Subject: Robot to clean our glass facades from ropes

We clean tall glazed facades under contract, and our crews still go down on ropes to do it. We want a window cleaning robot that hangs on ropes instead. We would build about 30 a year in our own workshop for our crews.

Each bay has two roof anchors, 5 m apart, with eyes for 8 mm screw links. The glass starts 4 m below them and ends 50 m below. Transoms stand up to 25 mm proud, and the glass line steps in and out by up to 200 mm in all. One pass should clean a strip 600 mm wide, and the machine should travel at 10 m a minute or more. It works in wind up to 6 m/s and on days of 35 °C.

Mains and purified water come up from the ground: 230 V, 16 A on an IEC 60309 plug, 3.6 kW at most, and a 12 mm hose. Our pump holds 3 bar at the machine at any height and gives up to 4 litres a minute. Hose and cable hang from the machine and weigh up to 15 kg. Electrics must be IP54.

If the power fails, the machine must stay where it is. We always run a separate backup line, so it needs a point for that. We want a stop on the machine and one on the ground.

Two people move it by van and trolley. It may weigh 65 kg, and must pass an 800 mm door after a few minutes' work without special tools.

This is a mid-priced machine: sound parts, no luxury. Our workshop and regular suppliers cover casting, machining, moulding, welding, sheet metal, 3D printing, coating, electronics assembly and stock drive parts.

The designer's answer:

## What the ropes must carry

I specify 50 kg, but a tally of metal and bought units, without what stays on ground and roof, comes nearer 57 kg, so I size for that. With 15 kg of lines and 2 kg of water in the bristles it is 74 kg, or 726 N. Directly under one anchor, one rope carries all of it. Up to 60° outward on each side, neither rope pulls harder than the weight.

At the top corner of the glass, the far rope leans atan(4.95/3.7) = 53°. I also allow a 200 N knock on the machine's outermost edge.

## Choices that shape the machine

| Question | Options | Decision |
|---|---|---|
| Where are the winches? | Roof or machine | On the machine. Roof winches need power and a new set-up at every bay; the anchors are already there. |
| What holds it to the glass? | Suction cups or propellers | Two propellers. Cups lose their seal at every 25 mm transom. |
| How does the brush follow a 200 mm step? | Single arm, slide or parallelogram | Parallelogram. A single 400 mm arm tilts the head by 40° over the same travel; a slide takes the head's overhang on wet, gritty ways. |
| What holds a stopped drum? | Drum brake or worm gear | Worm gear, with a spring brake on the motor. |

## Two winches in a welded frame

Box tubes of 40 x 30 x 2.5 stand on a 6 mm base plate. The ropes pull upward on the drums, so the 12 mm winch plates carry the weight into the base plate and a cross tube. The rope guides above take only the force that turns the rope.

Each drum holds 65 m of 3 mm UHMWPE rope, in nine layers of 22 turns. Seventeen turns stay on (17 x π x 81 mm = 4.3 m), which leaves 60.7 m. The 11 kN rope has 15 times the load.

- **Torque:** a full drum pulls at 64.5 mm radius and needs 726 N x 0.0645 m = 47 N m. The 60:1 reducer is rated at 58 N m, or 900 N of rope pull. From rest the drive gives about 53 N m.
- **Power:** 58 N m x 4.89 rad/s / 0.6 = 473 W, from a 600 W servo.
- **Shaft:** on its 20 mm diameter, 58 N m gives 37 MPa in torsion. The inner bearing's 800 N, 52 mm from the drum's seat, makes 42 N m, or 53 MPa in bending. Doubled for the keyseat's notch, that is 106 MPa, under half of 304's fatigue limit of about 240 MPa.
- **Laying the rope:** a 16:48 belt turns a self-reversing screw of 9 mm lead, so the carriage moves 3 mm, one rope width, per drum turn.

A load pin, which is the measuring sheave's axle, reads each rope's pull and detects slack. Swinging forks follow the rope outward to 60°.

## Pressing and reaching

Each propeller gives about 22 N, so about 44 N push the machine and its brush toward the glass. At 9,000 rpm, 0.6 N m takes 565 W from a 700 W motor. A propeller unit sits on two 25 mm tubes, one long and one short, so it seats only the right way round. Half the 200 N knock, 367 mm from the socket's mouth, gives 50 MPa in a tube's turned-down end. Trebled at the screw hole, it stays below the 240 MPa at which 6061-T6 yields.

Four 400 mm links swing from 8 to 48°: 400 x (sin 48° − sin 8°) = 242 mm of reach. The actuator needs 97 of its 100 mm stroke. At full reach, with the machine leaning 13°, a wet head of about 107 N loads it with 107 x 350/129 = 290 N; it is rated at 500 N.

The head swivels 10° each way between springs. Its roller has a 2.5 N m gear motor; 44 N with friction of 0.5 at 63 mm takes 1.4 N m. The brush turns on a 17 mm shaft between bearings 625 mm apart. The thrust of 44 N and 42 N of brush, shaft and water make 61 N, which bend it by 0.25 mm.

## Materials and processes for 30 a year

At this volume no mould or die pays, so the pieces come from plate, bar, tube and powder.

| Pieces | Material | Process |
|---|---|---|
| Posts, rungs, load beam | Aluminium 6061-T6 | Sawn tube, drilled, welded |
| Base and root plates | Aluminium 6061-T6 | Laser-cut, welded |
| Arm sockets | Aluminium 6061-T6 | Turned; seats bored after welding |
| Winch plates, links, guide cheeks | Aluminium 6061-T6 | Laser-cut; fits machined |
| Drums, sheaves | Aluminium 6061-T6 | Turned |
| Carriages, arm clamps | Aluminium 6061-T6 | Milled |
| Outer cage plates | Aluminium 7075-T6 | Laser-cut, recess milled |
| Electronics case, bulkhead, hood | Aluminium 5052-H32 | Laser-cut; bent where needed |
| Drum and roller shafts | Stainless 304 | Turned, ground |
| Pivot pins | Stainless 420 | Turned, hardened, ground |
| Lay rollers, pressure shoes | Acetal | Turned |
| Covers, air duct, belt guard | PA12 | Powder-printed |

Welding moves the frame, so seats for winches, arms and link pins are machined afterwards. Printed covers have 6.5 mm holes for M4 screws and take up what is left.

## Bought parts, leads and water

Servos, reducers, bearings, belts, propellers, brushes, actuator and electrical units are bought in. Three 48 V, 25 A supplies feed the drives; a converter makes 24 V. Two supplies sit on a finned plate in the draught of two fans, the third on the rear panel.

A bridle between two M8 eyes holds the mains lead, so its inlet carries only a short loop. A cord from an arm socket holds the hose. The head's water hose is clipped to a rear link and has a spare loop at the head. Seven nozzles wet the glass.

## Assembly and service

The order is frame, bench-built winches, rope guides, electronics, arm, head, then covers. Propeller units go on last.

To pass a door, the crew takes out four M6 screws, unplugs two leads and pulls both units off. The brush is two half shells with eight screws, changed on the shaft. A hatch behind each drum gives access to the rope. The rear panel comes away with its supply once two plugs and four screws are out.

## Check against the brief

- **50 m drop, 5 m bay:** met; 50.3 m of rope needed, 60.7 m available, 53° of a possible 60°.
- **25 mm transoms:** to be tested; the motor plate reaches 30 mm from the roller's axis and the bristles 63 mm. That leaves 33 mm, so the bristles may bite 8 mm at most.
- **200 mm steps:** met by the arm's travel, 242 mm. With the machine upright, the brush reaches glass about 0.49 to 0.74 m in front of the ropes. How far do your anchors stand out from the glass?
- **600 mm strip in one pass:** met; a single brush of two half shells, 600 mm long, turns between the bearings. With end brushes outside them, bearings and belt would leave a band unbrushed at each end.
- **10 m a minute:** met; on the bare drum, 4.89 rad/s x 40.5 mm = 0.198 m/s, or 11.9 m a minute.
- **Wind of 6 m/s:** to be tested. About 0.5 m² takes 13 N of the 44 N, and the wind on the hanging lines adds to it.
- **15 kg of lines:** met for the load, included in the 726 N. The hose hangs 248 mm left of the middle, and the tilt that it causes is to be tested.
- **3.6 kW:** to be tested. A climb at full thrust takes about 46 A x 48 V = 2.2 kW before losses. All limits together make 70.5 A, 3.4 kW, and would need supplies 94% efficient.
- **Water:** met; 7 x 0.45 = 3.15 litres a minute at 3 bar, of the 4 that your pump gives.
- **IP54 and 35 °C:** to be tested. The shell is open below, so boxes and bought units must each be sealed. Servos, propeller motors, actuator, valve, brake resistor, antenna, stop button, load pins, Hall sensors and the mains plug have no IP rating in the model yet, and must be ordered to IP54 or better. The heat of the closed electronics case and of the rear supply has still to be worked out.
- **65 kg:** to be weighed. The estimate of 50 to 57 kg leaves 8 kg for mesh and rope grab. At 65 kg, or 804 N with lines and water, a start on the full drum takes 52 of about 53 N m, so that is to be tested too.
- **800 mm door:** met, 710 mm wide without propeller units. Their screws need one hex key; the time is to be tested.
- **Power failure:** open. Worm and motor brake are there to hold the height; at 65 kg the brake needs up to 52 N m / 60 = 0.87 N m. Its torque isn't in the model yet and must be specified above that. Without thrust the machine swings back off the glass. Is holding its height enough for you, or must it stay on the glass too?
- **Backup line:** missed as it stands; the point is there, an eye rated at 230 kg for a steady load. Nothing brakes the drum itself, so this line is essential. A self-following rope grab must join it to the eye, so that no slack builds up, and the line below it must pass the machine clear of brush, propellers and hoist ropes. Eye, sleeve and load beam have to be checked against the catching force, also with the line leaning 53°.
- **Stops:** met, one on the top cover and one on the ground box.
- **Connections:** met; 8 mm screw links on the ropes, an IEC 60309 16 A plug and a 12 mm hose coupling.
- **30 a year:** suited by process. **Mid price:** not costed; parts and hours must be priced before release.

Three more weak spots remain. The head's weight makes the machine lean toward the wall, by an estimated 6 to 13°. The distance sensors are aimed for 10°, so the lean has to be measured over the whole reach and their seats corrected to suit. The cages' openings admit a hand, so propellers may run only when the machine hangs clear of people. Finger-safe mesh must close their faces and rims; it costs thrust, which has to be measured against brush and wind. It has no feet, so trolley and van each need a cradle into which it is lowered. For the lift into the van it must get two removable handles that fit the empty upper arm sockets, so that the winches hang below the hands; the propeller units' screws can hold them. In a 25 mm tube with 200 mm of grip, half of 65 kg, 100 mm from the socket's mouth, would give 44 MPa in the turned-down end.

I have yet to build rope grab, mesh and handles into the model that follows. All three hold up its release.

design.py (build123d, millimetres) builds the pieces and their assembly, and ends with product, the parts list, where each made piece names the folder of its shop programs. Its other words: bodies: what moves as one, the first standing still; joins: how the copies of a body hold; joints: a tree, each at 0 in the pose drawn; stops: copies that meet at the end of a range; loops: pins that close a linkage; couples: gears, screws, belts and cables; springs: their two ends; cables: drawn only; order: each copy with the way it comes from, and how far; show: about six seconds of the product at work; stands: false if it is held, hung or bolted down; mounted: what a wall, door or bench holds; carries: the load of its use; yearly: how many are made in a year; spec: the ratings, loads, sizes and flows of such a product; drives: what moves each axis; tools: tool points with their payload. Part 1 of 7:

FILE: design.py
"""Rope-hung facade cleaning robot: two winches, two caged propellers and a roller brush on a parallelogram arm.

x runs along the wall, y toward it, z up. The outer cage plates lie in y = 0.
"""
import cmath
import math
from functools import cache

from build123d import *


SIDES = (1, -1)  # right, left
HUB_Z = 1000
LEAD_IN = 0.5  # chamfer at the mouths of bores and the ends of shafts
EDGE_BREAK = 0.3  # on the cut edges of plates and sheets that a hand meets
PITCH = {3: 0.5, 4: 0.7, 5: 0.8, 6: 1, 8: 1.25, 10: 1.5, 12: 1.5, 16: 1.5, 18: 1, 20: 1.5, 22: 1.5, 25: 1.5}  # metric threads; fine from M12
CLEAR = {3: 3.4, 4: 4.5, 5: 5.5, 6: 6.6, 8: 9, 10: 11}  # ISO 273 medium
COUNTERBORE, SUNK_D, CLINCH_HOLE = {4: (8, 6)}, 9.4, 5.4  # for an M4 cap screw, countersunk screw and clinch nut
CAP_HEAD = {3: (5.5, 2.5), 4: (7, 3), 5: (8.5, 4), 6: (10, 5), 8: (13, 6)}  # ISO 4762: head and key
WASHER, END_WASHER = (8.4, 23, 4), (8.4, 32, 4)  # DIN 6340 M8, and for the end of a 25 mm shaft
G18, G14, G12 = (9.73, 0.907), (13.16, 1.337), (20.96, 1.814)  # ISO 228 pipe threads: diameter and pitch
BEARINGS = {"608": (8, 12.5, 22, 7), "6001": (12, 17.1, 28, 8), "6002": (15, 20.4, 32, 9), "6004": (20, 27, 42, 12)}  # bore, inner ring, outside, width

# ---- Frame: welded aluminium tube on a base plate
TUBE_W, TUBE_D, TUBE_WALL = 30, 40, 2.5
FRAME_Y = 20  # middle of the tubes, and of the propeller arms
FRAME_FRONT, FRAME_BACK = FRAME_Y - TUBE_D / 2, FRAME_Y + TUBE_D / 2
BASE_Z, BASE_T, BASE_X, BASE_Y = 765, 6, 196, (-125, 48)
DECK_Z = BASE_Z + BASE_T
POST_X, POST_TOP = 175, 1325
RUNG_L = 2 * POST_X - TUBE_W
RUNG_Z = (855, 1035, 1305)
VENT, BEAM_SLEEVE, RUNG_SLEEVE = 4, 16, 16  # sleeves in the load beam and the winch rung keep their bolts from crushing them
BEAM_VENT_X = 115  # posts and sleeves shut the rungs and the load beam, so each has a vent for welding, which also drains it
WINCH_SEAT = FRAME_FRONT - 2  # the rung's sleeves stand proud; they are faced and drilled after welding, in one holding with the winches' holes in the base plate
EYE_SLEEVE, EYE_SLEEVE_Z = 24, (1285, 1392)  # it lifts the safety eye's opening clear of the top cover
DRAIN, DRAIN_PITCH = (60, 8), 20
STANDOFF_D, STANDOFF_L = 14, 19
SIDE_STANDOFFS = [(s * 179, z) for s in SIDES for z in (935, 1080, 1185, 1275)]
TOP_STANDOFFS = [(s * 138, RUNG_Z[2]) for s in SIDES]
REAR_STANDOFFS = [(s * 62, z) for s in SIDES for z in RUNG_Z[1:]]
BOX_STANDOFFS = [(s * x, RUNG_Z[0]) for s in SIDES for x in (82, 148)]
BRIDLE_EYES = [(s * 160, -90) for s in SIDES]

# ---- Propeller units
HUB_X, CAGE_R, RIM_W, CAGE_DEPTH = 470, 180, 14, 62
OUTER_T, INNER_T = 4, 3
CAGE_FLANGE = 185  # from the hub to the outer plate's straight edge
OUTER_SPOKE, INNER_SPOKE, OUTER_HUB_R, INNER_HUB_R = 14, 9, 25, (17, 25)
CAGE_POST_D, CAGE_POST_ANGLES = 8, (-90, -45, 0, 45, 90, 180)
ARM_RISE, ARM_D, ARM_WALL, ARM_END = 145, 25, 2, 350
ARM_PLUG_D, ARM_PLUGS = 24.8, (58, 72)  # a unit's long tube is the upper on the right and the lower on the left, so that it seats only facing the right way
ARM_Z = (HUB_Z + ARM_RISE, HUB_Z - ARM_RISE)
SOCKET_D, SOCKET_L, SOCKET_HEAD, SOCKET_HOLE = 32, 93, (42, 24), 17.5
SOCKET_SPIGOT, SPIGOT_HOLE = (22.9, TUBE_W - 0.5), 23  # through both walls of the post; the seats are bored after welding
SOCKET_X = POST_X + TUBE_W / 2
ARM_SCREW_X, SPOT_FACE = 271, (12, 2)
CLAMP_X, CLAMP, CLAMP_HOLES, CLAMP_SLIT = 325, (32, 46, 32), (20, 34), 3  # length, height, thickness; screw spacing
PROP_MOTOR_D, PROP_MOTOR_H, PROP_MOTOR_HOLES, PROP_HOLES = 49, 40, 25, 15
PROP_HUB, PROP_RECESS = (28, 8), (34, 1)  # the motor's screws stand in a round recess of the outer plate
PROP_PITCH = 152  # 12 x 6 inch
PROP_BLADE = [(10, 18, 5), (30, 24, 4), (55, 31, 3), (90, 29, 2.4), (125, 21, 1.8), (145, 13, 1.3), (152, 6, 1)]  # radius, chord, thickness
ESC, ESC_X, ESC_HOLES = (86, 11, 26), 368, 60
ESC_Z = HUB_Z - CAGE_R + 6

# ---- Winches
DRUM_Y, DRUM_Z = -88, 875
WINCH_X, PLATE_T = (26, 138), 12  # outer faces of the right winch's side plates
WINCH_MID, WINCH_GAP = sum(WINCH_X) / 2, WINCH_X[1] - WINCH_X[0] - 2 * PLATE_T
WINCH_FRONT, WINCH_BACK, WINCH_TOP, INNER_TOP = -178, -6, 1060, 1046  # only the outer plates carry the electronics case
PLATE_OUTLINES = [[(-118, DECK_Z), (WINCH_BACK, DECK_Z), (WINCH_BACK, 1014), (WINCH_SEAT, 1020), (WINCH_SEAT, top), (WINCH_FRONT, top), (WINCH_FRONT, 828)] for top in (INNER_TOP, WINCH_TOP)]  # y and z
PLATE_WINDOWS = [(-83, 965, 140, 64), (-143, 1022, 36, 28), (-76, 804, 80, 26)]  # y, z, width, height; the roller frame runs into the first
HUB_WINDOWS = [[(-144, 878, 44, 84), (-37, 875, 38, 90)], [(-156, 892, 22, 60)]]  # beside the drum's shaft, in an inner and an outer plate
WINDOW_R = 6
REDUCER_RECESS, REDUCER_THREAD = (102, 5), 10  # the recess keeps the heads of the reducer's screws clear of the drum; they enter 9 of the NMRV 050's M8 x 10
SPOOL_SEAT, SPOOL_HOLE, FLOAT = 46, 18, 0.6  # the 608s' inner faces from the middle; both bearings in an inner plate float in H7 seats
PLATE_FEET = (-105, -66)
DRUM_CORE, DRUM_FLANGE, DRUM_L, DRUM_RECESS = 78, 144, 84, (62, 46)
FLANGE_T, FLANGE_RIM, FLANGE_ROOT = 9, 5, 2  # thickness at barrel and rim, and the root's radius; under 100 MPa there with nine layers at the rated pull
DRUM_HOLE, DRUM_HOLES = 14, 44  # four holes on this circle lighten the hub
ROPE_D, ROPE_LENGTH, ROPE_LAYERS = 3, 65000, 9  # 60 m of travel, 1 m above the upper limit, and 17 dead turns
WOUND_D = DRUM_CORE + 2 * ROPE_LAYERS * ROPE_D  # a full drum, which asks the most torque
ANCHOR_FLAT, ANCHOR_EYE, ANCHOR_WASHER = (16, 7), (5.4, 12, 2.5), (5.3, 15, 1.2)  # the rope's spliced eye is screwed on a flat of the barrel, in reach from behind
ANCHOR_AT = (ANCHOR_FLAT[1] - DRUM_CORE / 2, 0, (DRUM_L - ANCHOR_FLAT[0]) / 2 - FLANGE_T - FLANGE_ROOT - 0.5)
LEAF, LEAF_ROOT, LEAF_BEND, LEAF_FREE = (60, 122, 0.8), (8, -10), 4, 17  # width, length, thickness; y of the foot's end and of the bend; it presses the turns with 35 N on a full drum, 10 N on an empty one
LEAF_CLAMP, LEAF_HOLES = (LEAF[0], 12, 5), 46
SHOE_D, SHOE_H, SHOE_L, SHOE_AT = 24, 14, DRUM_L - 2 * FLANGE_T - 1, 112  # only this round acetal shoe touches the rope, from flange to flange; SHOE_AT: from the leaf's bend
SHAFT_D, SHAFT_COLLAR, SHAFT_SEAT = 20, 30, 42  # the 6004's inner face lies SHAFT_SEAT from the middle; the reducer's bearings carry and locate the other end
SHAFT_OUT, SHAFT_PULLEY = (25, 143.5), (10, 79)  # its two ends: diameter and reach
K6, M7, N7, SLIP = 0.01, 0.01, 0.02, 0.02  # by which a shaft is larger and a seat smaller than its bearing, and a shaft's end smaller than its hub
DRUM_KEY, REDUCER_KEY, KEY_DEPTH = (6, 32), (8, 50), {5: (3, 2.3), 6: (3.5, 2.8), 8: (4, 3.3)}  # DIN 6885 A: depth in the shaft and in the hub
DRUM_KEY_Z = DRUM_RECESS[1] / 2
REDUCER_W, WORM_OFFSET, REDUCER_HOLES, REDUCER_TOP, WORM_RATIO = 85, 50, 85, 80, 60  # NMRV 050 worm reducer
REDUCER_CASE, REDUCER_FACE, REDUCER_SPIGOT, REDUCER_HUB = (144, 120, 70), 100, (70, 2.5), (40, 92)  # NMRV 050: spigot 70 h8, hollow shaft 92 long
REDUCER_X = WINCH_X[1] + REDUCER_W / 2
SHAFT_SHOULDER = REDUCER_X - REDUCER_HUB[1] / 2 - WINCH_MID
SERVO_W, SERVO_PILOT, SERVO_SHAFT, SERVO_HOLES = 60, 50, 14, 70  # the 60 mm servo flange
SERVO_L = (112, 36, 26)  # motor, brake, encoder
SERVO_Y, SERVO_Z = DRUM_Y - WORM_OFFSET, DRUM_Z + REDUCER_TOP
SPOOL_Y, SPOOL_Z, SPOOL_D, SPOOL_LEAD, SPOOL_NUT = -64, 1013, 16, 9, 24  # the reversing screw; it lays one rope width for each turn of the drum
LIMIT_SWITCH, LIMIT_HOLES, LIMIT_SHAFT = (54, 66), 68, (14, 14)  # geared cam switch on the reversing screw's end: case; its hollow shaft, and how far the screw enters
TIE_D, TIE_SEAT, TIE_RODS = 10, 3, [(-112, SPOOL_Z), (-165, 975), (-22, 794)]  # bright bar, h9; their ends sit in H7 seats, which put the plates in line; the first keeps the carriage from turning
CARRIAGE_W, CARRIAGE_BOSS, CARRIAGE_TAIL, CARRIAGE_Z, CARRIAGE_GUIDE = 18, 16, 9, (-19, 20), (11.6, 10.4)  # a slot round the rod, so that nothing binds
NUT_SCREW = (4, 10)  # its tip sits in a dimple of the follower nut
LAY_ROLLER, LAY_GAP, LAY_Y, ROLLER_PIN = (12, 26), 4, -34, 5  # two rollers lay the rope; they span its way from the bare barrel to a turn that rides on the full drum
ROLLER_FRAME, FRAME_SCREW_Y, LAY_PIN_L, LAY_PIN_HOLE = (38, 36, 10), (-81, -114), 36, 40
LAY_X, LAY_Z = (LAY_ROLLER[0] + LAY_GAP) / 2, SPOOL_Z + CARRIAGE_Z[0] - ROLLER_FRAME[2] / 2
SPOOL_TRAVEL = (DRUM_L - 2 * FLANGE_T - ROPE_D) / 2
WINCH_GUARD_T, WINCH_GUARD_Z, WINCH_GUARD_SCREW_Z = 1.5, (778, 1011), (820, 915)  # shuts off belts and drums from behind
ROPE_HATCH, ROPE_HATCH_Z = (84, 78), 959  # under the rear panel, to inspect and change a rope
BELT_PITCH, BELT_W, SPOOL_TEETH, SPOOL_BELT = 5, 9, (16, 48), 89  # HTD 5M
PULLEY_L, PULLEY_HUB, PULLEY_FLANGE = 21, 8, 1
PULLEY_X = 24  # the hubs' ends

# ---- Rope guides
CHEEK_T, GUIDE_GAP, GUIDE_BOLT_X, GUIDE_SPACER_D, GUIDE_WINDOW = 8, 50, 92, 16, (64, 58)
ROPE_Y, SHEAVE_X, SHEAVE_Z = FRAME_FRONT - CHEEK_T - GUIDE_GAP / 2, 55, 1348
SHEAVE_R, SHEAVE_D, SHEAVE_W, SHEAVE_HOLE = 30, 68, 12, 24  # SHEAVE_R: to the rope's middle
GAUGE_X, GAUGE_Z = WINCH_MID - SHEAVE_R, 1278  # the measuring sheave takes the rope over the drum's middle, with 50 to 63 degrees of wrap
ROPE_CROSS = math.degrees(math.asin(2 * SHEAVE_R / math.hypot(SHEAVE_X - GAUGE_X, SHEAVE_Z - GAUGE_Z)) - math.atan2(SHEAVE_X - GAUGE_X, SHEAVE_Z - GAUGE_Z))  # between the two sheaves, from upright
ROPE_DRUM_Y = DRUM_Y + (WOUND_D + ROPE_D) / 2
ROPE_LAY_Y = ROPE_Y + (ROPE_DRUM_Y - ROPE_Y) * (GAUGE_Z - LAY_Z) / (GAUGE_Z - DRUM_Z)  # the lay rollers guide it only along the drum: it runs straight from the measuring sheave
LENGTH_RING, ANGLE_RING, RING_T = (41, 51), (22, 32), 2
GUIDE_GRIP = GUIDE_GAP + 2 * CHEEK_T
SHEAVE_PIN, SHEAVE_PIN_WASHERS = (70, 16), [(13, 24, 2.5), (10.5, 20, 2)]  # shoulder and thread; the nut tightens on the shoulder, 1.5 clear of the cheek, and leaves the fork free
LOAD_PIN_D, LOAD_FLAG = 12, (17, 3)  # its flag is screwed to the rear cheek, so that it measures upright: 0.44 to 0.45 of the rope's pull, wherever carriage and fork stand
LOAD_GROOVE, LOAD_PIN_PLAY = (11.5, 1.1), 1  # for a DIN 471 12 x 1 circlip, clear of the front cheek: nothing pulls on a load pin, and its sheave floats
FORK_GAP, FORK_LEG, FORK_HUB, FORK_EYE = 34.4, 5, 17, 45  # FORK_EYE: along the rope to the two rollers that take the side pull as the robot leans
FORK_BAR, FORK_SCREWS, FORK_BUSH, FORK_WASHER = (22, 8), 13, (12, 14, 6, 20), (12.2, 18, 1.5)
FORK_ROLLER, FORK_ROLLER_Z = (9, 16, 8, 7), 8.6  # LFR50/5-4: inner ring, outside, and their widths; from the rope to its axle
FORK_RANGE, FORK_STOP = (-5, 60), (5, 26, -45)  # the stop screw, its radius and its angle from level
KEEPERS = [(18.5, 1342), (89, GAUGE_Z)]  # screws whose plain shanks keep a slack rope in the sheaves' grooves, in x and z
ROPE_ANGLE = (20, 0)  # right and left, from upright
HOOK_RISE = 360

# ---- Brush arm
LINK_L, LINK_W, LINK_T, LINK_X, LINK_TIE = 400, 22, 8, 20, 170
ARM_ANGLE, ARM_RANGE = 30, (8, 48)  # from upright
FRONT_ROOT, REAR_ROOT, ACTUATOR_ROOT, NOSE = (212, 745), (177, 785), (70, 880), (200, 710)  # y and z
ROOT_T, ROOT_BOSS = 8, 16
BUSH, SWIVEL_BUSH = (8, 10, 7.5, 15), (15, 17, 9, 23)  # bore, outside, length, flange; the flange is 1 thick
SIDE_PLAY = 0.4  # at each face of a pivot
ROOT_X = LINK_X + LINK_T + 1 + SIDE_PLAY
PIN_D, PIN_HEAD, PIN_FILLET, PIN_GROOVE, PIN_END = 7.97, (13, 2.5), 0.5, (6, 0.8), 2  # groove for a DIN 6799 6 clip
SPACER_D = 14
HOSE_D, HOSE_CLIP = 8, (14, 6.8, 2.2)  # P-clip on the rear left link: from screw to hose, height of the hose, both legs
ACTUATOR_D, ACTUATOR_L, ROD_D, EYE_W = 36, 315, 20, 20
CARRIER_X, CARRIER_T, CARRIER_BOSS = 10.5, 8, 13

# ---- Brush head; y and z count from the roller's axis
FRONT_PIVOT = (-130, -35)
REAR_PIVOT = (FRONT_PIVOT[0] + REAR_ROOT[0] - FRONT_ROOT[0], FRONT_PIVOT[1] + REAR_ROOT[1] - FRONT_ROOT[1])
ROLLER_Y = FRONT_ROOT[0] + LINK_L * math.sin(math.radians(ARM_ANGLE)) - FRONT_PIVOT[0]
ROLLER_Z = FRONT_ROOT[1] + LINK_L * math.cos(math.radians(ARM_ANGLE)) - FRONT_PIVOT[1]
SWIVEL_Y, SWIVEL_RANGE = -152, 10
BLOCK, BLOCK_Z, BLOCK_WING = (92, 48, 20), 20, (152, 10)  # the carrier's top, and the wings at its back that seat the springs
SWIVEL_STOP = (8, 38, 6)  # screw, its radius, depth of its slot
SPRING_X, SPRING_D, SPRING_WIRE, SPRING_COILS, SPRING_FREE = 64, 20, 2.5, 10, 78  # centring springs of hard-drawn wire, on a screw head at each end: 50 N m a radian, where the thrust upsets 23 at full reach
YOKE_Z, YOKE_T, YOKE_W, YOKE_X, YOKE_GUSSET = BLOCK_Z + BLOCK[2] + 1.1, 20, 24, 204, 20
BOSS_T, BOSS_W = 19, 30  # the yoke is milled to this thickness round the swivel
SLEEVE_D, SLEEVE_L = 14.96, BOSS_T + 2.3  # over the two bushes' flanges, with 0.3 of play
HOOD_T, HOOD_BEND, HOOD_X = 1.5, 3, 317
HOOD = [(8, -73), (-40, -73), (-82, -22), (-82, 50), (-45, 102), (-14, 102)]  # corners of its inside; the top lip passes a 40 mm transom as the robot leans
BAR, BAR_Y, BAR_Z = 20, HOOD[2][0] - HOOD_T - 10, YOKE_Z - 10  # the cross bar and its middle
YOKE_SCREWS = [(s * x, BAR_Y) for s in SIDES for x in (174, 194)]
HEAD_PLATE_T, HEAD_PLATE_X, ROLLER_HOLE = 12, HOOD_X - 6, 26
HOOD_SCREWS = [(-16, HOOD[0][1], (0, -1)), (HOOD[2][0], 0, (-1, 0)), (-26, HOOD[-1][1], (0, 1))]  # y, z and the way that the head faces
HEAD_PLATE_NOSE = [(HOOD[-1][0], 66), (24, 14), (24, -20)]  # it stays behind the bristles
BRUSH_D, BRUSH_CORE, BRUSH_ROWS, BRUSH_X = 126, 40, 24, 300  # the whole strip between the bearings, which would leave a band unbrushed
ROLLER_SHAFT_D, ROLLER_BODY_D, ROLLER_LEAD_IN, ROLLER_KEY, ROLLER_KEYS = 15, 17, 1, (5, 16), (333,)  # the shaft's ends, and its body between the bearings
BRUSH_KEY, BRUSH_KEYS = (5, 40), (-200, 0, 200)
BRUSH_SCREW_Y, BRUSH_SCREW_Z, BRUSH_SCREW_SEAT = 14, (-270, -90, 90, 270), 8  # the main brush is two half shells, changed on the shaft
BRUSH_CORE_X, BRUSH_SLIT = HOOD_X - HEAD_PLATE_T - 2, 1  # its core is clamped on the shaft, and has room to grow at both ends
ROLLER_SEAT = HOOD_X - BEARINGS["6002"][3]  # the shaft's shoulders; the right bearing is shut in by the motor plate, the left one floats
ROLLER_SHAFT_X, ROLLER_WASHER = 345, (6.4, 22, 4)  # the shaft ends with its pulley; M6 in its ends leaves 1.5 under the pulley's keyseat
MOTOR_PLATE_T, MOTOR_PLATE_SCREWS = 5, [(-56, 34), (-46, -46)]
BRUSH_TEETH, BRUSH_BELT, BRUSH_MOTOR_ANGLE = 20, 65, 188
BRUSH_CENTRES = (BRUSH_BELT - BRUSH_TEETH) * BELT_PITCH / 2
BRUSH_MOTOR_AT = (BRUSH_CENTRES * math.cos(math.radians(BRUSH_MOTOR_ANGLE)), BRUSH_CENTRES * math.sin(math.radians(BRUSH_MOTOR_ANGLE)))
BRUSH_MOTOR_D, BRUSH_MOTOR_L, BRUSH_MOTOR_SHAFT, BRUSH_MOTOR_PILOT, BRUSH_MOTOR_HOLES = 52, 150, 12, 26, 40
BRUSH_PULLEY_X = 324
GUARD_R, GUARD_H, GUARD_WALL, GUARD_SCREWS = 28, 27, 2, [(-92, 22), (-14, -38)]
SPRAY_AT, SPRAY_D, SPRAY_WALL, SPRAY_X, NOZZLES, NOZZLE_PITCH = (-43, 76), 18, 3.5, 330, 7, 82  # the outer two nozzles wet the brush's ends
SPRAY_PORT = (11, 11.8, 15)  # G1/4 at both ends: depth of the thread, and its core hole

# ---- Electrics and water
BULKHEAD_T, BULKHEAD_X, BULKHEAD_Z, BULKHEAD_BEND = 2, 150, (820, 1078), 2
BULKHEAD_EAR, BULKHEAD_LIP, BULKHEAD_SCREW_Z = (30, 30), (72, 44), (850, 1039)  # ear: reach and height; lip: length and angle
BULKHEAD_WINDOW = (204, 172)  # the supplies' backs cover it
SUPPLY, SUPPLY_HOLES, SUPPLY_Z, REAR_SUPPLY_Z = (229, 102, 40), (210, 84), (913, 1019), 1125  # LCC1200 outline; two give their heat to the sink plate, one to the rear panel, each through thermal paste
SINK, SINK_Z, SINK_POST, SINK_POSTS = (252, 208, 2), sum(SUPPLY_Z) / 2, (8, SUPPLY[2] + 1), [(s * 120, z) for s in SIDES for z in (885, 1050)]
SINK_Y = WINCH_FRONT - BULKHEAD_T - SINK_POST[1]  # the supplies' base plates
FIN_T, FIN_PITCH, FIN_H, FIN_L, FINS = 0.3, 4, 15, 190, 41  # 6 W/K in the fans' draught: the base plates stay under 65 C at 46 A on a 35 C day
DUCT_X, DUCT_WALL, DUCT_EAR, DUCT_STUDS = 82, 1.5, (14, 3), [(s * 93, z) for s in SIDES for z in (900, 1035)]
FAN, FAN_BORE, FAN_HOLES, FAN_HUB, FAN_BLADES = (60, 25), 57, 50, 31, 7  # two fans draw air from the grille through the fins, and blow it over converter and electronics case
FAN_X, FAN_Y, FAN_Z = 51, -196, 1098
STUD_D, STUD_L = 4, 12  # self-clinching; their heads lie flush, and shut their holes
CAMERA_HOLES = 36
MOUNT_Y, MOUNT_H = (-152, -64), 20
CASE, CASE_WALL, CASE_BEND, CASE_FRONT = (250, 166, 104), 1.5, 1.5, -162  # the electronics box of welded sheet: width, height, depth; its lid comes off behind the rear panel
CASE_RIM, CASE_FOOT, CASE_GASKET = (10, 4), (14, 3), (3, 2)  # width and thickness; the gasket free and squeezed
CASE_Z = WINCH_TOP + MOUNT_H + CASE_FOOT[1] + CASE[1] / 2
ROOF_Z = CASE_Z + CASE[1] / 2
GLAND_THREAD, GLAND_PLAY, GLAND_NUTS = 8, 0.3, {12: (15, 2.8), 16: (19, 2.8), 20: (24, 3)}  # each sits in a plain hole, with a lock nut
CASE_GLAND_Y = -79
GLAND_Z = {"propeller": 1104, "limit": 1131, "lower": 1160, "upper": 1194, "servo": 1226}
CASE_GLANDS = [(s, z, d) for s, threads in zip(SIDES, ((16, 12, 20, 12, 16), (16, 12, 20, 20, 16))) for z, d in zip(GLAND_Z.values(), threads)]  # side, z, thread
ROOF_GLAND_Y = -84
ROOF_GLANDS = {"stop": (104, 12), "resistor": (76, 12), "right guide": (50, 16), "converter": (22, 16), "fans": (-3, 16), "upper sonar": (-25, 12), "left guide": (-50, 16), "feed": (-77, 16), "camera": (-102, 12)}  # x, thread
BOARD, BOARD_HOLES, BOARD_Z, BOARD_LIFT = (120, 96, 1.6), (110, 86), 1190, 12
BOARD_POST = (4.2, 8)  # blind self-clinching standoff: shank, and depth of its thread
SOCKETS = {"feed": (-47, 2), "valve": (-47, -17), "camera": (-47, 22), "stop": (47, -9), "lower sonar": (47, 15), "right guide": (31, 38), "left guide": (-31, 38), "upper sonar": (5, 38),
           "right drive": (36, -37), "left drive": (-36, -37), "right propeller": (18, -37), "left propeller": (-18, -37), "contactor": (0, -37)}  # on the board
DRIVE, DRIVE_X, FOOT_T = (25, 104, 62), 108, 3
CONTACTOR, CONTACTOR_X, POWER_Z = (54, 36, 58), -54, 1117  # contactor and fuse blocks stand in a row under the board; all terminals face the lid
FUSES, FUSES_X, AUX_FUSES_X = (44, 24, 30), 14, 68
BUSBAR, BUSBAR_X, BUSBAR_Z = (24, 70, 24), 78, 1192  # the supply bar to the left of the board, the return bar to its right
CONVERTER, CONVERTER_Z = (74, 74, 32), 1180  # potted, on the case's front
RESISTOR, RESISTOR_Y, ANTENNA_AT = (110, 20, 14), -135, (-90, -135)
GREY_BOX, GREY_BOX_X, GREY_BOX_Y, GREY_BOX_Z, GREY_WALL = (150, 110, 56), 133, 72, (821, 840), 2.5  # stock junction boxes
GREY_LID, GREY_CORNERS, GREY_SHAFT, GREY_LID_SCREW = 14, (132, 92), (16, 8.5, 4), (10, 18, 13)  # they are screwed on through their corner shafts, outside the seal: post, bore and floor; thread, length and head
GREY_BOSS, GREY_BOSSES = (8, 2.2, 7), (128, 28)  # their own four bosses: diameter, pilot hole and height; spacing
BOX_PLATE, BOX_PLATE_Y, BOX_BRACKET_T, BOX_BRACKET_LEG, BOX_BRACKET_BAR = (138, 70, 2), -16, 4, 12, (-41, -8)  # mounting plate inside, and bracket behind
MODULE, TERMINALS, MODULE_X, MODULE_Z, EARTH_PAD = (50, 44, 26), (50, 22, 18), 33, 17, (-5, 11)
# Drilling plan of the grey boxes: x, y and z from the middle of the base, and the way out. The holes are opened with a step drill to 16.3, the socket's to 20.3.
GREY_GLANDS = [((16, 0, -33), (0, -1, 0)), ((-48, 0, -33), (0, -1, 0)), ((75, 42, -26), (1, 0, 0)), ((45, 32, 55), (0, 0, 1))]  # as in the right box; the left is its mirror image
MAINS_GLAND, MAINS_SOCKET = ((16, 0, -10), (0, -1, 0)), ((-41, 41, 55), (0, 0, 1))  # in the right box only, for the second and the third supply
SOCKET_THREAD, SOCKET_FLANGE, SOCKET_REACH, PLUG_L = 20, (25, 3), (11, 17), 55  # round connectors: both leads of the rear supply are unplugged from outside, and the panel comes off with it
GROUND_BOX, GROUND_BOX_AT = (180, 100, 90), (420, -90)  # breaker and emergency stop stay with the crew
INLET_AT, INLET_BRACKET_T, INLET_SCREWS = (236, 72), 6, [(145, 22), (115, 22)]
FRAME_EARTH = (149, -30)  # the earth stud on the base plate
VALVE_AT, VALVE_HOLES = (-85, -35), 20
LEAD_HOLES, LEAD_HOLE_D = [(s * 180, -14) for s in SIDES], 16  # for the propeller leads
PANEL_LEAD_AT, PANEL_SOCKET_AT = (GREY_BOX_X + MAINS_SOCKET[0][0], 960), (148, 932)  # the rear supply's mains lead and its 48 V socket
LEAD_TIE, LEAD_TIE_X, LEAD_TIE_Z = (4.8, 1.2, 10), 127, 975  # width, thickness, bundle; they hold the leads on the frame, away from the ropes
PIPE_Z = BASE_Z - 16
STOP_BUTTON_AT, STOP_BUTTON_HOLE = (105, 30), 22.3  # on the top cover, in reach from the street side; IEC 60947-5-1 panel hole
UPPER_SONAR, LOWER_SONAR, SONAR_HOLE = (-105, 65, 1365), (-130, 52, 727), 18.5  # they look over and under the head, at any reach, on the side away from the brush motor's hanging lead
SONAR_TILT, SONAR_SEAT = 10, (30, 9)  # their seats point up by as much as the robot leans
HOLDER_FOOT, HOLDER_SCREWS = (50, 22, 5), [(LOWER_SONAR[0] + s * 20, 34) for s in SIDES]
FLOOR_PLUG_AT, FLOOR_COUPLING_AT = (340, 20), (-330, 80)

# ---- Shell
WALL = 3  # printed covers
BOND = 0.15  # glue line
BACK_Y = 62  # the shell's flat back
SKIN = [  # z, y of the front's middle, x and y of the ridge beside the blade, x of the side, lean of the surface
    (766, -232, 182, -130, 207, -22), (800, -245, 198, -154, 224, -20), (842, -254, 207, -186, 235, -12), (898, -260, 210, -214, 239, -4),
    (970, -262, 205, -224, 241, 0), (1055, -257, 198, -217, 240, 4), (1135, -243, 191, -202, 237, 9), (1210, -219, 186, -179, 230, 17),
    (1275, -184, 184, -147, 218, 24), (1328, -144, 181, -109, 203, 32), (1365, -108, 175, -75, 189, 42), (1390, -68, 158, -43, 168, 58),
    (1402, -28, 128, -12, 138, 80),
]
BAND = (14, 15)  # the narrow band outside the ridge, in x and y
BACK_CORNER = 24
POD = [  # the swelling that carries a side lens: z, x of its crest, front and rear of the crest, front and rear of its foot
    (780, 249, -112, -62, -140, -48), (895, 262, -143, -65, -192, -42), (1010, 260, -153, -76, -200, -50), (1125, 250, -147, -93, -184, -68), (1240, 233, -128, -112, -152, -92),
]
POD_FOOT_X, POD_ENDS = 200, [((252, 816), (222, 790)), ((242, 1188), (208, 1232))]  # its two bevelled ends, in x and z
LENS_RIDGE = [(-76, 1), (-110, 7), (-122, 8), (-126, 5), (-119, 1)]  # y and height, at the same z
LENS_TIPS, LENS_EDGES, LENS_RIM = [(-82, 820), (-123, 1182)], [[(-126, 862), (-146, 990), (-140, 1120)], [(-71, 868), (-81, 990), (-101, 1120)]], 1.5  # its outline in y and z
CHEEK_TOP = [(99, -253, 870), (229, -215, 889)]  # the flat lower cheek: its upper corners, inner and outer
CHEEK_FOOT = [(143, -191, 745), (252, -158, 772)]  # its lower corners
CHEEK_ROOTS = [(254, -140, 850), (143, -138, 759), (243, -96, 806), (214, -160, 762)]  # where its side, underside and lower bevel run to
CHEEK_ROUND = 5
BLADE_EDGE = [(99, 871), (78, 945), (60, 1020), (55, 1085), (74, 1135), (118, 1187), (168, 1243)]  # the raised blade beside the black centre: inner edge in x and z
BLADE_SEAM = [(178, 1243), (185, 1135), (199, 970), (203, 886)]  # its outer edge
SEAM = 0.5  # between neighbouring panels
COVER_HOLE, COVER_WASHER = 6.5, (4.3, 12, 1.6)  # DIN 7349 M4 over a wide hole: the printed covers are set on the welded frame
WINDOW_EDGE = [(129, 882), (108, 970), (101, 1070), (122, 1140), (157, 1200)]  # the smoked window in the blade, inner edge
WINDOW_HEEL = (184, 890)
VISOR_EDGE = [(131, 770), (128, 792), (150, 850), (189, 878), (189, 960), (178, 1110)]  # the black centre cover is printed in two, visor and crown
GRILLE_AT, GRILLE_SLOPE = (-158, 775), 15.5  # the visor's slotted underside: its back edge in y and z, and how it rises to the front
GRILLE_SLOTS, GRILLE_PITCH, GRILLE_RIB = (120, 119, 116, 104, 82, 50), 11.5, (35, 5)  # half lengths from the back; place and width of the ribs
CROWN_X, CROWN_END_Y = 168, -70  # the black top between the shoulders
CROWN_LAP = 8
SIDE_SEAM_Z = 1122  # each side cover is printed in two
NOTCH = [(-140, 735), (-146, 770), (-82, 806), (-76, 735)]  # between cheek and skirt, in y and z
COLLARS = [(44, 44, 26), (44, 76, 40)]  # round the upper and lower arm socket: reach of the foot above, below and in front
COLLAR_X = (218, 256)
SEAM_FLANGE = (9, 3)  # width and thickness of the flanges that are bonded there
TOP_COVER_Z, TOP_TAB = 1324, (50, 34)  # lower edge of the top cover at the back, and its two tabs
ROPE_SLOT, EYE_OPENING = (250, 54), (48, 30)  # in the top cover
REAR_T, REAR_BOTTOM_Z, REAR_NOTCH = 2.5, 905, (90, 32)  # the rear panel
REAR_VENT, REAR_VENT_PITCH, REAR_VENTS, REAR_VENT_Z = (76, 6), (88, 13), (3, 6), 1240  # the fans' air leaves here and by the rope slot
CAMERA_Z, CAMERA_WINDOW = 842, 16
EAR_Z, EAR_Y, EAR = (883, 1060), -198, (5, 26)  # the visor's ears: place, thickness and height
LEDGE_AT, LEDGE = (184, -55), (16, 12)  # a side cover's foot on the base plate: screw, width and height

# ---- Places that follow from the sizes
PLATE_XS = [-WINCH_X[1] + PLATE_T / 2, -WINCH_X[0] - PLATE_T / 2, WINCH_X[0] + PLATE_T / 2, WINCH_X[1] - PLATE_T / 2]
SPOOL_DEPTH = SPOOL_SEAT + BEARINGS["608"][3] - WINCH_GAP / 2
PLATE_BORES = [(BEARINGS["6004"][2], BEARINGS["608"][2], SPOOL_DEPTH + FLOAT), (REDUCER_SPIGOT[0], BEARINGS["608"][2] - M7, SPOOL_DEPTH)]  # inner and outer plate: the drum's bore, the 608's seat and its depth
WINCH_GUARD_SCREWS = [(s * PLATE_XS[-1], z) for s in SIDES for z in WINCH_GUARD_SCREW_Z]
CORNERS = [(a * math.sqrt(0.5), b * math.sqrt(0.5)) for a in SIDES for b in SIDES]  # four holes on a circle of radius 1
REDUCER_SCREWS = [(DRUM_Y + a * REDUCER_HOLES / 2, DRUM_Z + b * REDUCER_HOLES / 2) for a, b in CORNERS]
CAGE_POSTS = [((CAGE_R - RIM_W / 2) * math.cos(math.radians(a)), (CAGE_R - RIM_W / 2) * math.sin(math.radians(a))) for a in CAGE_POST_ANGLES]
CLAMP_SCREWS = [(CLAMP_X - HUB_X + a * CLAMP_HOLES[0] / 2, s * ARM_RISE + b * CLAMP_HOLES[1] / 2) for s in SIDES for a in SIDES for b in SIDES]
PROP_MOTOR_SCREWS = [(a * PROP_MOTOR_HOLES / 2, b * PROP_MOTOR_HOLES / 2) for a, b in CORNERS]
ESC_SCREWS = [(ESC_X - HUB_X + s * ESC_HOLES / 2, ESC_Z - HUB_Z) for s in SIDES]
LEAF_SCREWS = [(s * WINCH_MID + k * LEAF_HOLES / 2, 0) for s in SIDES for k in SIDES]
LEAF_SPAN, SHOE_SPAN = complex(LEAF_ROOT[1] - DRUM_Y, DRUM_Z - DECK_Z - LEAF[2]), complex(SHOE_AT, SHOE_H - SHOE_D / 2)  # from the leaf's bend to the axes of drum and shoe
SHOE_LAG = math.acos((abs(LEAF_SPAN) ** 2 + abs(SHOE_SPAN) ** 2 - (WOUND_D + SHOE_D) ** 2 / 4) / (2 * abs(LEAF_SPAN * SHOE_SPAN)))
LEAF_ANGLE = math.degrees(cmath.phase(LEAF_SPAN / SHOE_SPAN) - SHOE_LAG)  # as it lies on the full drum
FORK_HOLES = [(a * (FORK_ROLLER[2] + FORK_BAR[1]) / 2 - SHEAVE_R, FORK_EYE + b * FORK_SCREWS / 2) for a, b in ((1, -1), (1, 1), (-1, 1), (-1, -1))]
PICKUPS = [(GAUGE_X, GAUGE_Z + sum(LENGTH_RING) / 4), (SHEAVE_X + sum(ANGLE_RING) / 4 + 1, SHEAVE_Z)]  # length and angle
FORK_STOP_AT = (SHEAVE_X + FORK_STOP[1] * math.cos(math.radians(FORK_STOP[2])), SHEAVE_Z + FORK_STOP[1] * math.sin(math.radians(FORK_STOP[2])))
BLOCK_SCREW_Y = [SWIVEL_Y + 1, SWIVEL_Y + 16]
SPRING_Y = (SWIVEL_Y - BLOCK[1] / 2 + BLOCK_WING[1], BAR_Y - BAR / 2)
SPRING_L, SPRING_Z = SPRING_Y[1] - SPRING_Y[0], BLOCK_Z + BLOCK[2] / 2
BRUSH_MOTOR_SCREWS = [(BRUSH_MOTOR_AT[0] + a * BRUSH_MOTOR_HOLES / 2, BRUSH_MOTOR_AT[1] + b * BRUSH_MOTOR_HOLES / 2) for a, b in CORNERS]
NOZZLE_XS = [(k - (NOZZLES - 1) / 2) * NOZZLE_PITCH for k in range(NOZZLES)]
SINK_FRONT, FAN_SCREWS = SINK_Y - SINK[2], [(s * FAN_HOLES / 2, s * FAN_HOLES / 2) for s in SIDES]
DRIVE_FEET, FUSES_FEET, BUSBAR_FEET, MODULE_FEET = ([(0, s * (size[1] / 2 + 6)) for s in SIDES] for size in (DRIVE, FUSES, BUSBAR, MODULE))
CONTACTOR_FEET, CONVERTER_FEET, RESISTOR_FEET = ([(s * (size[0] / 2 + 6), 0) for s in SIDES] for size in (CONTACTOR, CONVERTER, RESISTOR))
CASE_LID_SCREWS = [(a * (CASE[0] - CASE_RIM[0]) / 2, b * (CASE[1] - CASE_RIM[0]) / 2) for a in (-1, -2 / 3, 0, 2 / 3, 1) for b in (-1, 0, 1) if b or abs(a) == 1]
BOARD_PADS = [(a * BOARD_HOLES[0] / 2, CASE_Z - BOARD_Z + b * BOARD_HOLES[1] / 2) for a in SIDES for b in SIDES]
CASE_MODULES = [(s * DRIVE_X, CASE_Z, DRIVE_FEET) for s in SIDES] + [(CONTACTOR_X, POWER_Z, CONTACTOR_FEET), (FUSES_X, POWER_Z, FUSES_FEET), (AUX_FUSES_X, POWER_Z, FUSES_FEET)] + [(-s * BUSBAR_X, BUSBAR_Z, BUSBAR_FEET) for s in SIDES]
BASE_HOLES = [(x + a, CASE_Z - z + b, STUD_D) for x, z, feet in [*CASE_MODULES, (0, CONVERTER_Z, CONVERTER_FEET)] for a, b in feet] + [(x, y, BOARD_POST[0]) for x, y in BOARD_PADS]  # the case's x and y, and diameter
ROOF_HOLES = [(x, ROOF_GLAND_Y, d + GLAND_PLAY) for x, d in ROOF_GLANDS.values()] + [(x, RESISTOR_Y, STUD_D) for x, _ in RESISTOR_FEET] + [(*ANTENNA_AT, CLEAR[6])]
GREY_SHAFTS, GREY_PLATE_SCREWS = ([(a * width / 2, b * height / 2) for a in SIDES for b in SIDES] for width, height in (GREY_CORNERS, GREY_BOSSES))
GREY_PADS = [(s * MODULE_X, y - MODULE_Z) for s in SIDES for _, y in MODULE_FEET] + [EARTH_PAD]
GREY_DECK = GREY_BOSS[2] + BOX_PLATE[2]


def sin(degrees):
    return math.sin(math.radians(degrees))


def cos(degrees):
    return math.cos(math.radians(degrees))


def across(x):
    """The plane at that x; a sketch on it is in y and z."""
    return Plane.YZ.offset(x)


def facing(y):
    """The plane at that y; a sketch on it is in x and z, and is extruded toward the viewer."""
    return Plane.XZ.offset(-y)


def at(x, y, z, way=(0, 0, 1), x_dir=None):
    """A place whose z points that way."""
    return Location(Plane((x, y, z), x_dir=x_dir or ((0, 1, 0) if abs(way[0]) > 0.5 else (1, 0, 0)), z_dir=way))


def along(start, way, distance):
    return tuple(p + w * distance for p, w in zip(start, way))


RIGHT, LEFT, BACK, FRONT, UP, DOWN = (1, 0, 0), (-1, 0, 0), (0, 1, 0), (0, -1, 0), (0, 0, 1), (0, 0, -1)
STANDING, HANGING = (Align.CENTER, Align.CENTER, Align.MIN), (Align.CENTER, Align.CENTER, Align.MAX)
SONAR_WAY = (0, cos(SONAR_TILT), sin(SONAR_TILT))
SONARS = [at(*place, SONAR_WAY) for place in (UPPER_SONAR, LOWER_SONAR)]
STOP_BUTTON = Pos(*STOP_BUTTON_AT, SKIN[-1][0])
ANCHOR = at(*ANCHOR_AT, LEFT)
SHOE_SEAT = Location((0, LEAF_ROOT[1], LEAF[2]), (-LEAF_ANGLE, 0, 0)) * Pos(0, -SHOE_AT)  # on its leaf


def drill(d, depth):
    """A hole down from each current location."""
    Cylinder(d / 2, depth, align=HANGING, mode=Mode.SUBTRACT)


def tap(d, depth):
    """A blind tapped hole down from each current location; its core hole runs three pitches further and ends in the drill's point."""
    core, deep = round(d - PITCH[d], 1), depth + 3 * PITCH[d]
    drill(d, depth)
    drill(core, deep)
    with Locations((0, 0, -deep)):
        Cone(0, core / 2, 0.3 * core, align=HANGING, mode=Mode.SUBTRACT)


def lead_in(d):
    """A chamfer at the mouth of a bore, at each current location."""
    Cone(d / 2, d / 2 + LEAD_IN, LEAD_IN, align=HANGING, mode=Mode.SUBTRACT)


def cut_edges(sheet, thickness):
    """The square edges along both skins of a bent sheet, but for those of its round holes."""
    skins = [face for face in sheet.faces() if not any(math.isclose(edge.length, thickness) for edge in face.edges())]
    edges = [edge for face in skins for edge in face.edges()]
    return [edge for edge in edges if edges.count(edge) == 1 and not edge.is_closed]


def turned(*outline):
    """Revolves an outline of (radius, z) about z."""
    with BuildSketch(Plane.XZ) as section:
        Polygon(*outline, align=None)
    revolve(section.sketch, Axis.Z)


def hexagon(across_flats, z, height, mode=Mode.ADD):
    with BuildSketch(Plane.XY.offset(z)) as section:
        RegularPolygon(across_flats / 2, 6, major_radius=False)
    extrude(section.sketch, height, mode=mode)


def wrapped(*circles):
    """The outline of a band drawn round circles (x, y, radius), given counter-clockwise."""
    touches = []
    for (x0, y0, r0), (x1, y1, r1) in zip(circles, circles[1:] + circles[:1]):
        angle = math.degrees(math.atan2(y1 - y0, x1 - x0) - math.acos((r0 - r1) / math.dist((x0, y0), (x1, y1))))
        touches.append((angle, (x0 + r0 * cos(angle), y0 + r0 * sin(angle)), (x1 + r1 * cos(angle), y1 + r1 * sin(angle))))
    with BuildSketch() as outline:
        with BuildLine():
            for (x, y, r), (before, _, _), (angle, start, end) in zip(circles, touches[-1:] + touches, touches):
                if r:
                    CenterArc((x, y), r, before, (angle - before) % 360)
                Line(start, end)
        make_face()
    return outline.sketch


# ---- Shell

@cache
def skin(inset):
    """The shell's smooth body, inset below its outside."""
    with BuildPart() as body:
        for k, (z, front, ridge_x, ridge_y, side, lean) in enumerate(SKIN):
            way = inset * cos(lean)
            z -= inset * sin(lean) if k else min(inset, 1)
            side, back, corner = side - max(way, 0.6 * inset), BACK_Y - inset, BACK_CORNER - inset / 2
            band = min(1, (SKIN[k][4] - ridge_x) / 24)
            ridge = (ridge_x - 0.5 * inset, ridge_y + way * 0.9)
            foot = (ridge[0] + (BAND[0] - 0.2 * inset) * band, ridge[1] + BAND[1] * band)
            widest = (side, max(-40, (foot[1] + back - corner) / 2))
            with BuildSketch(Plane.XY.offset(z)):
                with BuildLine():
                    ThreePointArc((-ridge[0], ridge[1]), (0, front + way), ridge)
                    for s in SIDES:
                        Line((s * ridge[0], ridge[1]), (s * foot[0], foot[1]))
                        Bezier((s * foot[0], foot[1]), (s * (side - 0.15 * (side - foot[0])), foot[1] + 0.3 * (back - corner - foot[1])), (s * side, widest[1]), (s * (side - 2 * band), back - corner))
                        Bezier((s * (side - 2 * band), back - corner), (s * (side - 2 * band - 0.5), back), (s * (side - corner), back))
                    Line((corner - side, back), (side - corner, back))
                make_face()
        loft()
    return body.part


@cache
def pod(inset):
    with BuildPart() as body:
        for z, crest, front, rear, foot_front, foot_rear in POD:
            with BuildSketch(Plane.XY.offset(z)):
                Polygon((POD_FOOT_X - 30, foot_front + 2 * inset), (POD_FOOT_X - 1 - inset, foot_front + inset), (crest - inset, front + inset / 2), (crest - inset, rear - inset / 2), (POD_FOOT_X - inset, foot_rear - inset), (POD_FOOT_X - 30, foot_rear - inset), align=None)
        loft()
        for s, ((x0, z0), (x1, z1)) in zip(SIDES, POD_ENDS):
            split(bisect_by=Plane((x0, 0, z0), z_dir=(s * (z1 - z0), 0, s * (x0 - x1))).offset(inset))
    return body.part

@cache
def cheek(inset):
    (top_in, top_out), (foot_in, foot_out), (side, tab, crease, notch) = [[Vector(p) for p in points] for points in (CHEEK_TOP, CHEEK_FOOT, CHEEK_ROOTS)]
    middle, back = (top_in + crease) / 2, Vector(0, 1, 0)
    facets = [(top_in, top_out, foot_in), (top_out, foot_out, side), (foot_in, foot_out, tab), (foot_out, crease, notch), (foot_out, side, crease), (top_in, foot_in, top_in + back), (top_in, top_out, top_in + back)]
    with BuildPart() as body:
        with Locations((middle.X, crease.Y - 8 - inset, middle.Z)):
            Box(300, 300, 300, align=(Align.CENTER, Align.MAX, Align.CENTER))
        for a, b, c in facets:
            inward = (b - a).cross(c - a).normalized()
            inward *= math.copysign(1, inward.dot(middle - a))
            split(bisect_by=Plane(a + inward * inset, z_dir=inward))
        if not inset:
            face = min(body.faces(), key=lambda f: f.center().Y)
            fillet(face.edges().sort_by(Axis.X)[1:].sort_by(Axis.Z)[:-1], CHEEK_ROUND)
    return body.part


@cache
def collar(z, above, below, front):
    with BuildPart() as body:
        for x, up, down, ahead, behind in ((COLLAR_X[0], above, below, front + 14, 53), (COLLAR_X[1], 27, 27 + (below - above) / 3, 8, 47)):
            with BuildSketch(across(x)):
                Polygon((-ahead, z - down), (behind, z - down), (behind, z + up), (12 - ahead, z + up), (-ahead, z + up - 14), align=None)
        loft()
    return body.part


@cache
def side_region():
    """What the right side cover takes of the skin."""
    seam = [(x + SEAM, z) for x, z in BLADE_SEAM]
    with BuildPart() as region:
        with BuildSketch(facing(0)):
            with BuildLine():
                Spline(*seam)
                Polyline(seam[-1], (seam[-1][0], 850), (CROWN_X, 850), (CROWN_X, 700), (300, 700), (300, 1450), (CROWN_X, 1450), (CROWN_X, seam[0][1] + SEAM), (seam[0][0], seam[0][1] + SEAM), seam[0])
            make_face()
        extrude(amount=300)
        with Locations((CROWN_X, 0, 700)):
            Box(300 - CROWN_X, 100, 750, align=Align.MIN)
    return region.part


@cache
def side_cover():
    """The whole right side cover, before it is parted for the printer."""
    with BuildPart() as cover:
        add(skin(0))
        add(side_region(), mode=Mode.INTERSECT)
        with BuildSketch(across(100)):
            Polygon(*NOTCH, align=None)
        extrude(amount=200, mode=Mode.SUBTRACT)
        add([pod(0) - skin(WALL), cheek(0), *[collar(z, *reach) for z, reach in zip(ARM_Z, COLLARS)]])
        add([skin(WALL), pod(WALL), cheek(WALL)], mode=Mode.SUBTRACT)
        with Locations([at(COLLAR_X[1], FRAME_Y, z, RIGHT) for z in ARM_Z]):
            drill(SOCKET_HEAD[0] + 2, 60)
        with Locations([at(x, BACK_Y + 1, z, BACK) for x, z in SIDE_STANDOFFS if x > 0]):
            drill(COVER_HOLE, 10)
        with Locations((0, 0, SIDE_SEAM_Z)):
            side = SKIN[6][4]
            with Locations((side - WALL - SEAM_FLANGE[0], -56, 0)):
                Box(SEAM_FLANGE[0] + WALL / 3, 44, 2 * SEAM_FLANGE[1], align=(Align.MIN, Align.MIN, Align.CENTER))
        with Locations((LEDGE_AT[0] - LEDGE[0] / 2, LEDGE_AT[1], DECK_Z)):
            Box(SKIN[0][4] + 1 - LEDGE_AT[0] + LEDGE[0] / 2, LEDGE[0], LEDGE[1] - 6, align=(Align.MIN, Align.CENTER, Align.MIN))
        with Locations((*LEDGE_AT, DECK_Z)):
            Cylinder(LEDGE[0] / 2 - 1, LEDGE[1], align=STANDING)
        with Locations(at(*LEDGE_AT, DECK_Z, DOWN)):
            drill(5, LEDGE[1] - 2)  # for an M4 heat-set insert
    return cover.part


@cache
def make_right_lower_cover():
    with BuildPart() as cover:
        add(side_cover())
        split(bisect_by=Plane.XY.offset(SIDE_SEAM_Z), keep=Keep.BOTTOM)
    return cover.part


@cache
def make_right_upper_cover():
    with BuildPart() as cover:
        add(side_cover())
        split(bisect_by=Plane.XY.offset(SIDE_SEAM_Z), keep=Keep.TOP)
    return cover.part


@cache
def make_right_blade():
    with BuildPart() as blade:
        add(skin(0))
        with BuildSketch(facing(-100)):
            with BuildLine():
                Spline(*BLADE_EDGE)
                Line(BLADE_EDGE[-1], BLADE_SEAM[0])
                Spline(*BLADE_SEAM)
                Line(BLADE_SEAM[-1], BLADE_EDGE[0])
            make_face()
            with BuildLine():
                Spline(*WINDOW_EDGE)
                Polyline(WINDOW_EDGE[-1], WINDOW_HEEL, WINDOW_EDGE[0])
            make_face(mode=Mode.SUBTRACT)
        extrude(amount=200, mode=Mode.INTERSECT)
        add(skin(WALL), mode=Mode.SUBTRACT)
    return blade.part


@cache
def make_right_lens():
    with BuildPart() as lens:
        for (z, crest, front, rear, _, _), (ridge, height) in zip(POD, LENS_RIDGE):
            with BuildSketch(Plane.XY.offset(z)):
                Polygon((crest - 6, front), (crest + LENS_RIM, front), (crest + LENS_RIM + height, ridge), (crest + LENS_RIM, rear), (crest - 6, rear), align=None)
        loft()
        with BuildSketch(across(POD_FOOT_X)):
            with BuildLine():
                for edge in LENS_EDGES:
                    Spline(LENS_TIPS[0], *edge, LENS_TIPS[1])
            make_face()
        extrude(amount=100, dir=RIGHT, mode=Mode.INTERSECT)
        add(Pos(BOND, 0, 0) * pod(0), mode=Mode.SUBTRACT)
    return lens.part


def mirrored(piece, plane=Plane.YZ):
    with BuildPart() as other:
        add(mirror(piece, plane, mode=Mode.PRIVATE))
    return other.part


def make_left_lower_cover():
    return mirrored(make_right_lower_cover())


def make_left_upper_cover():
    return mirrored(make_right_upper_cover())


def make_left_blade():
    return mirrored(make_right_blade())


def make_left_lens():
    return mirrored(make_right_lens())


def make_visor():
    """The lower part of the black centre cover; it runs on under the blades and shows in their windows."""
    grille = Plane((0, *GRILLE_AT), x_dir=RIGHT, z_dir=(0, sin(GRILLE_SLOPE), cos(GRILLE_SLOPE)))
    ear_x = BULKHEAD_X + BULKHEAD_T + EAR[0] / 2
    with BuildPart() as visor:
        add(skin(WALL + BOND))
        with BuildSketch(facing(GRILLE_AT[0])):
            Polygon(*VISOR_EDGE, *[(-x, z) for x, z in VISOR_EDGE[::-1]], align=None)
        extrude(amount=200, mode=Mode.INTERSECT)
        split(bisect_by=grille)
        with BuildPart(mode=Mode.PRIVATE) as room:
            add(skin(2 * WALL + BOND))
            split(bisect_by=grille.offset(WALL))
            with Locations([(s * ear_x, EAR_Y + 10, z) for s in SIDES for z in EAR_Z]):
                Box(EAR[0], 80, EAR[1], align=(Align.CENTER, Align.MAX, Align.CENTER), mode=Mode.SUBTRACT)
        add(room.part, mode=Mode.SUBTRACT)
        with BuildSketch(grille.offset(-1)):
            for k, half in enumerate(GRILLE_SLOTS):
                with Locations((0, -(k + 0.8) * GRILLE_PITCH)):
                    SlotOverall(2 * half, GRILLE_PITCH / 2)
            with GridLocations(2 * GRILLE_RIB[0], 0, 2, 1):
                Rectangle(GRILLE_RIB[1], 200, mode=Mode.SUBTRACT)
        extrude(amount=WALL + 2, mode=Mode.SUBTRACT)
        with Locations([at(s * (ear_x + EAR[0]), EAR_Y, z, (s, 0, 0)) for s in SIDES for z in EAR_Z]):
            drill(COVER_HOLE, 2 * EAR[0])
        with Locations(at(0, SKIN[4][1], CAMERA_Z, FRONT)):
            drill(CAMERA_WINDOW, 40)
    return visor.part


def make_crown():
    with BuildPart() as crown:
        add(skin(WALL + BOND))
        with Locations((0, CROWN_END_Y + CROWN_LAP, VISOR_EDGE[-1][1])):
            Box(2 * VISOR_EDGE[-1][0], 300, 300, align=(Align.CENTER, Align.MAX, Align.MIN), mode=Mode.INTERSECT)
        add(skin(2 * WALL + BOND), mode=Mode.SUBTRACT)
    return crown.part


def make_top_cover():
    with BuildPart() as cover:
        add(skin(0))
        with BuildSketch(facing(100)):
            with Locations((0, TOP_COVER_Z)):
                Rectangle(2 * (CROWN_X - SEAM), 100, align=(Align.CENTER, Align.MIN))
            with Locations([(x, TOP_COVER_Z) for x, _ in TOP_STANDOFFS]):
                Rectangle(*TOP_TAB, align=(Align.CENTER, Align.MAX))
        extrude(amount=100 - CROWN_END_Y, mode=Mode.INTERSECT)
        add(skin(WALL), mode=Mode.SUBTRACT)
        with BuildSketch(Plane.XY.offset(TOP_COVER_Z + 40)):
            with Locations((0, ROPE_Y)):
                SlotOverall(*ROPE_SLOT)
            with Locations((0, FRAME_Y)):
                SlotOverall(*EYE_OPENING)
        extrude(amount=60, mode=Mode.SUBTRACT)
        with Locations([at(x, BACK_Y + 1, z, BACK) for x, z in TOP_STANDOFFS]):
            drill(COVER_HOLE, 10)
        with Locations(SONARS[0]):
            Cylinder(SONAR_SEAT[0] / 2, SONAR_SEAT[1], align=HANGING)
            drill(SONAR_HOLE, SONAR_SEAT[1])
        with Locations(STOP_BUTTON):
            drill(STOP_BUTTON_HOLE, 2 * WALL)
    return cover.part
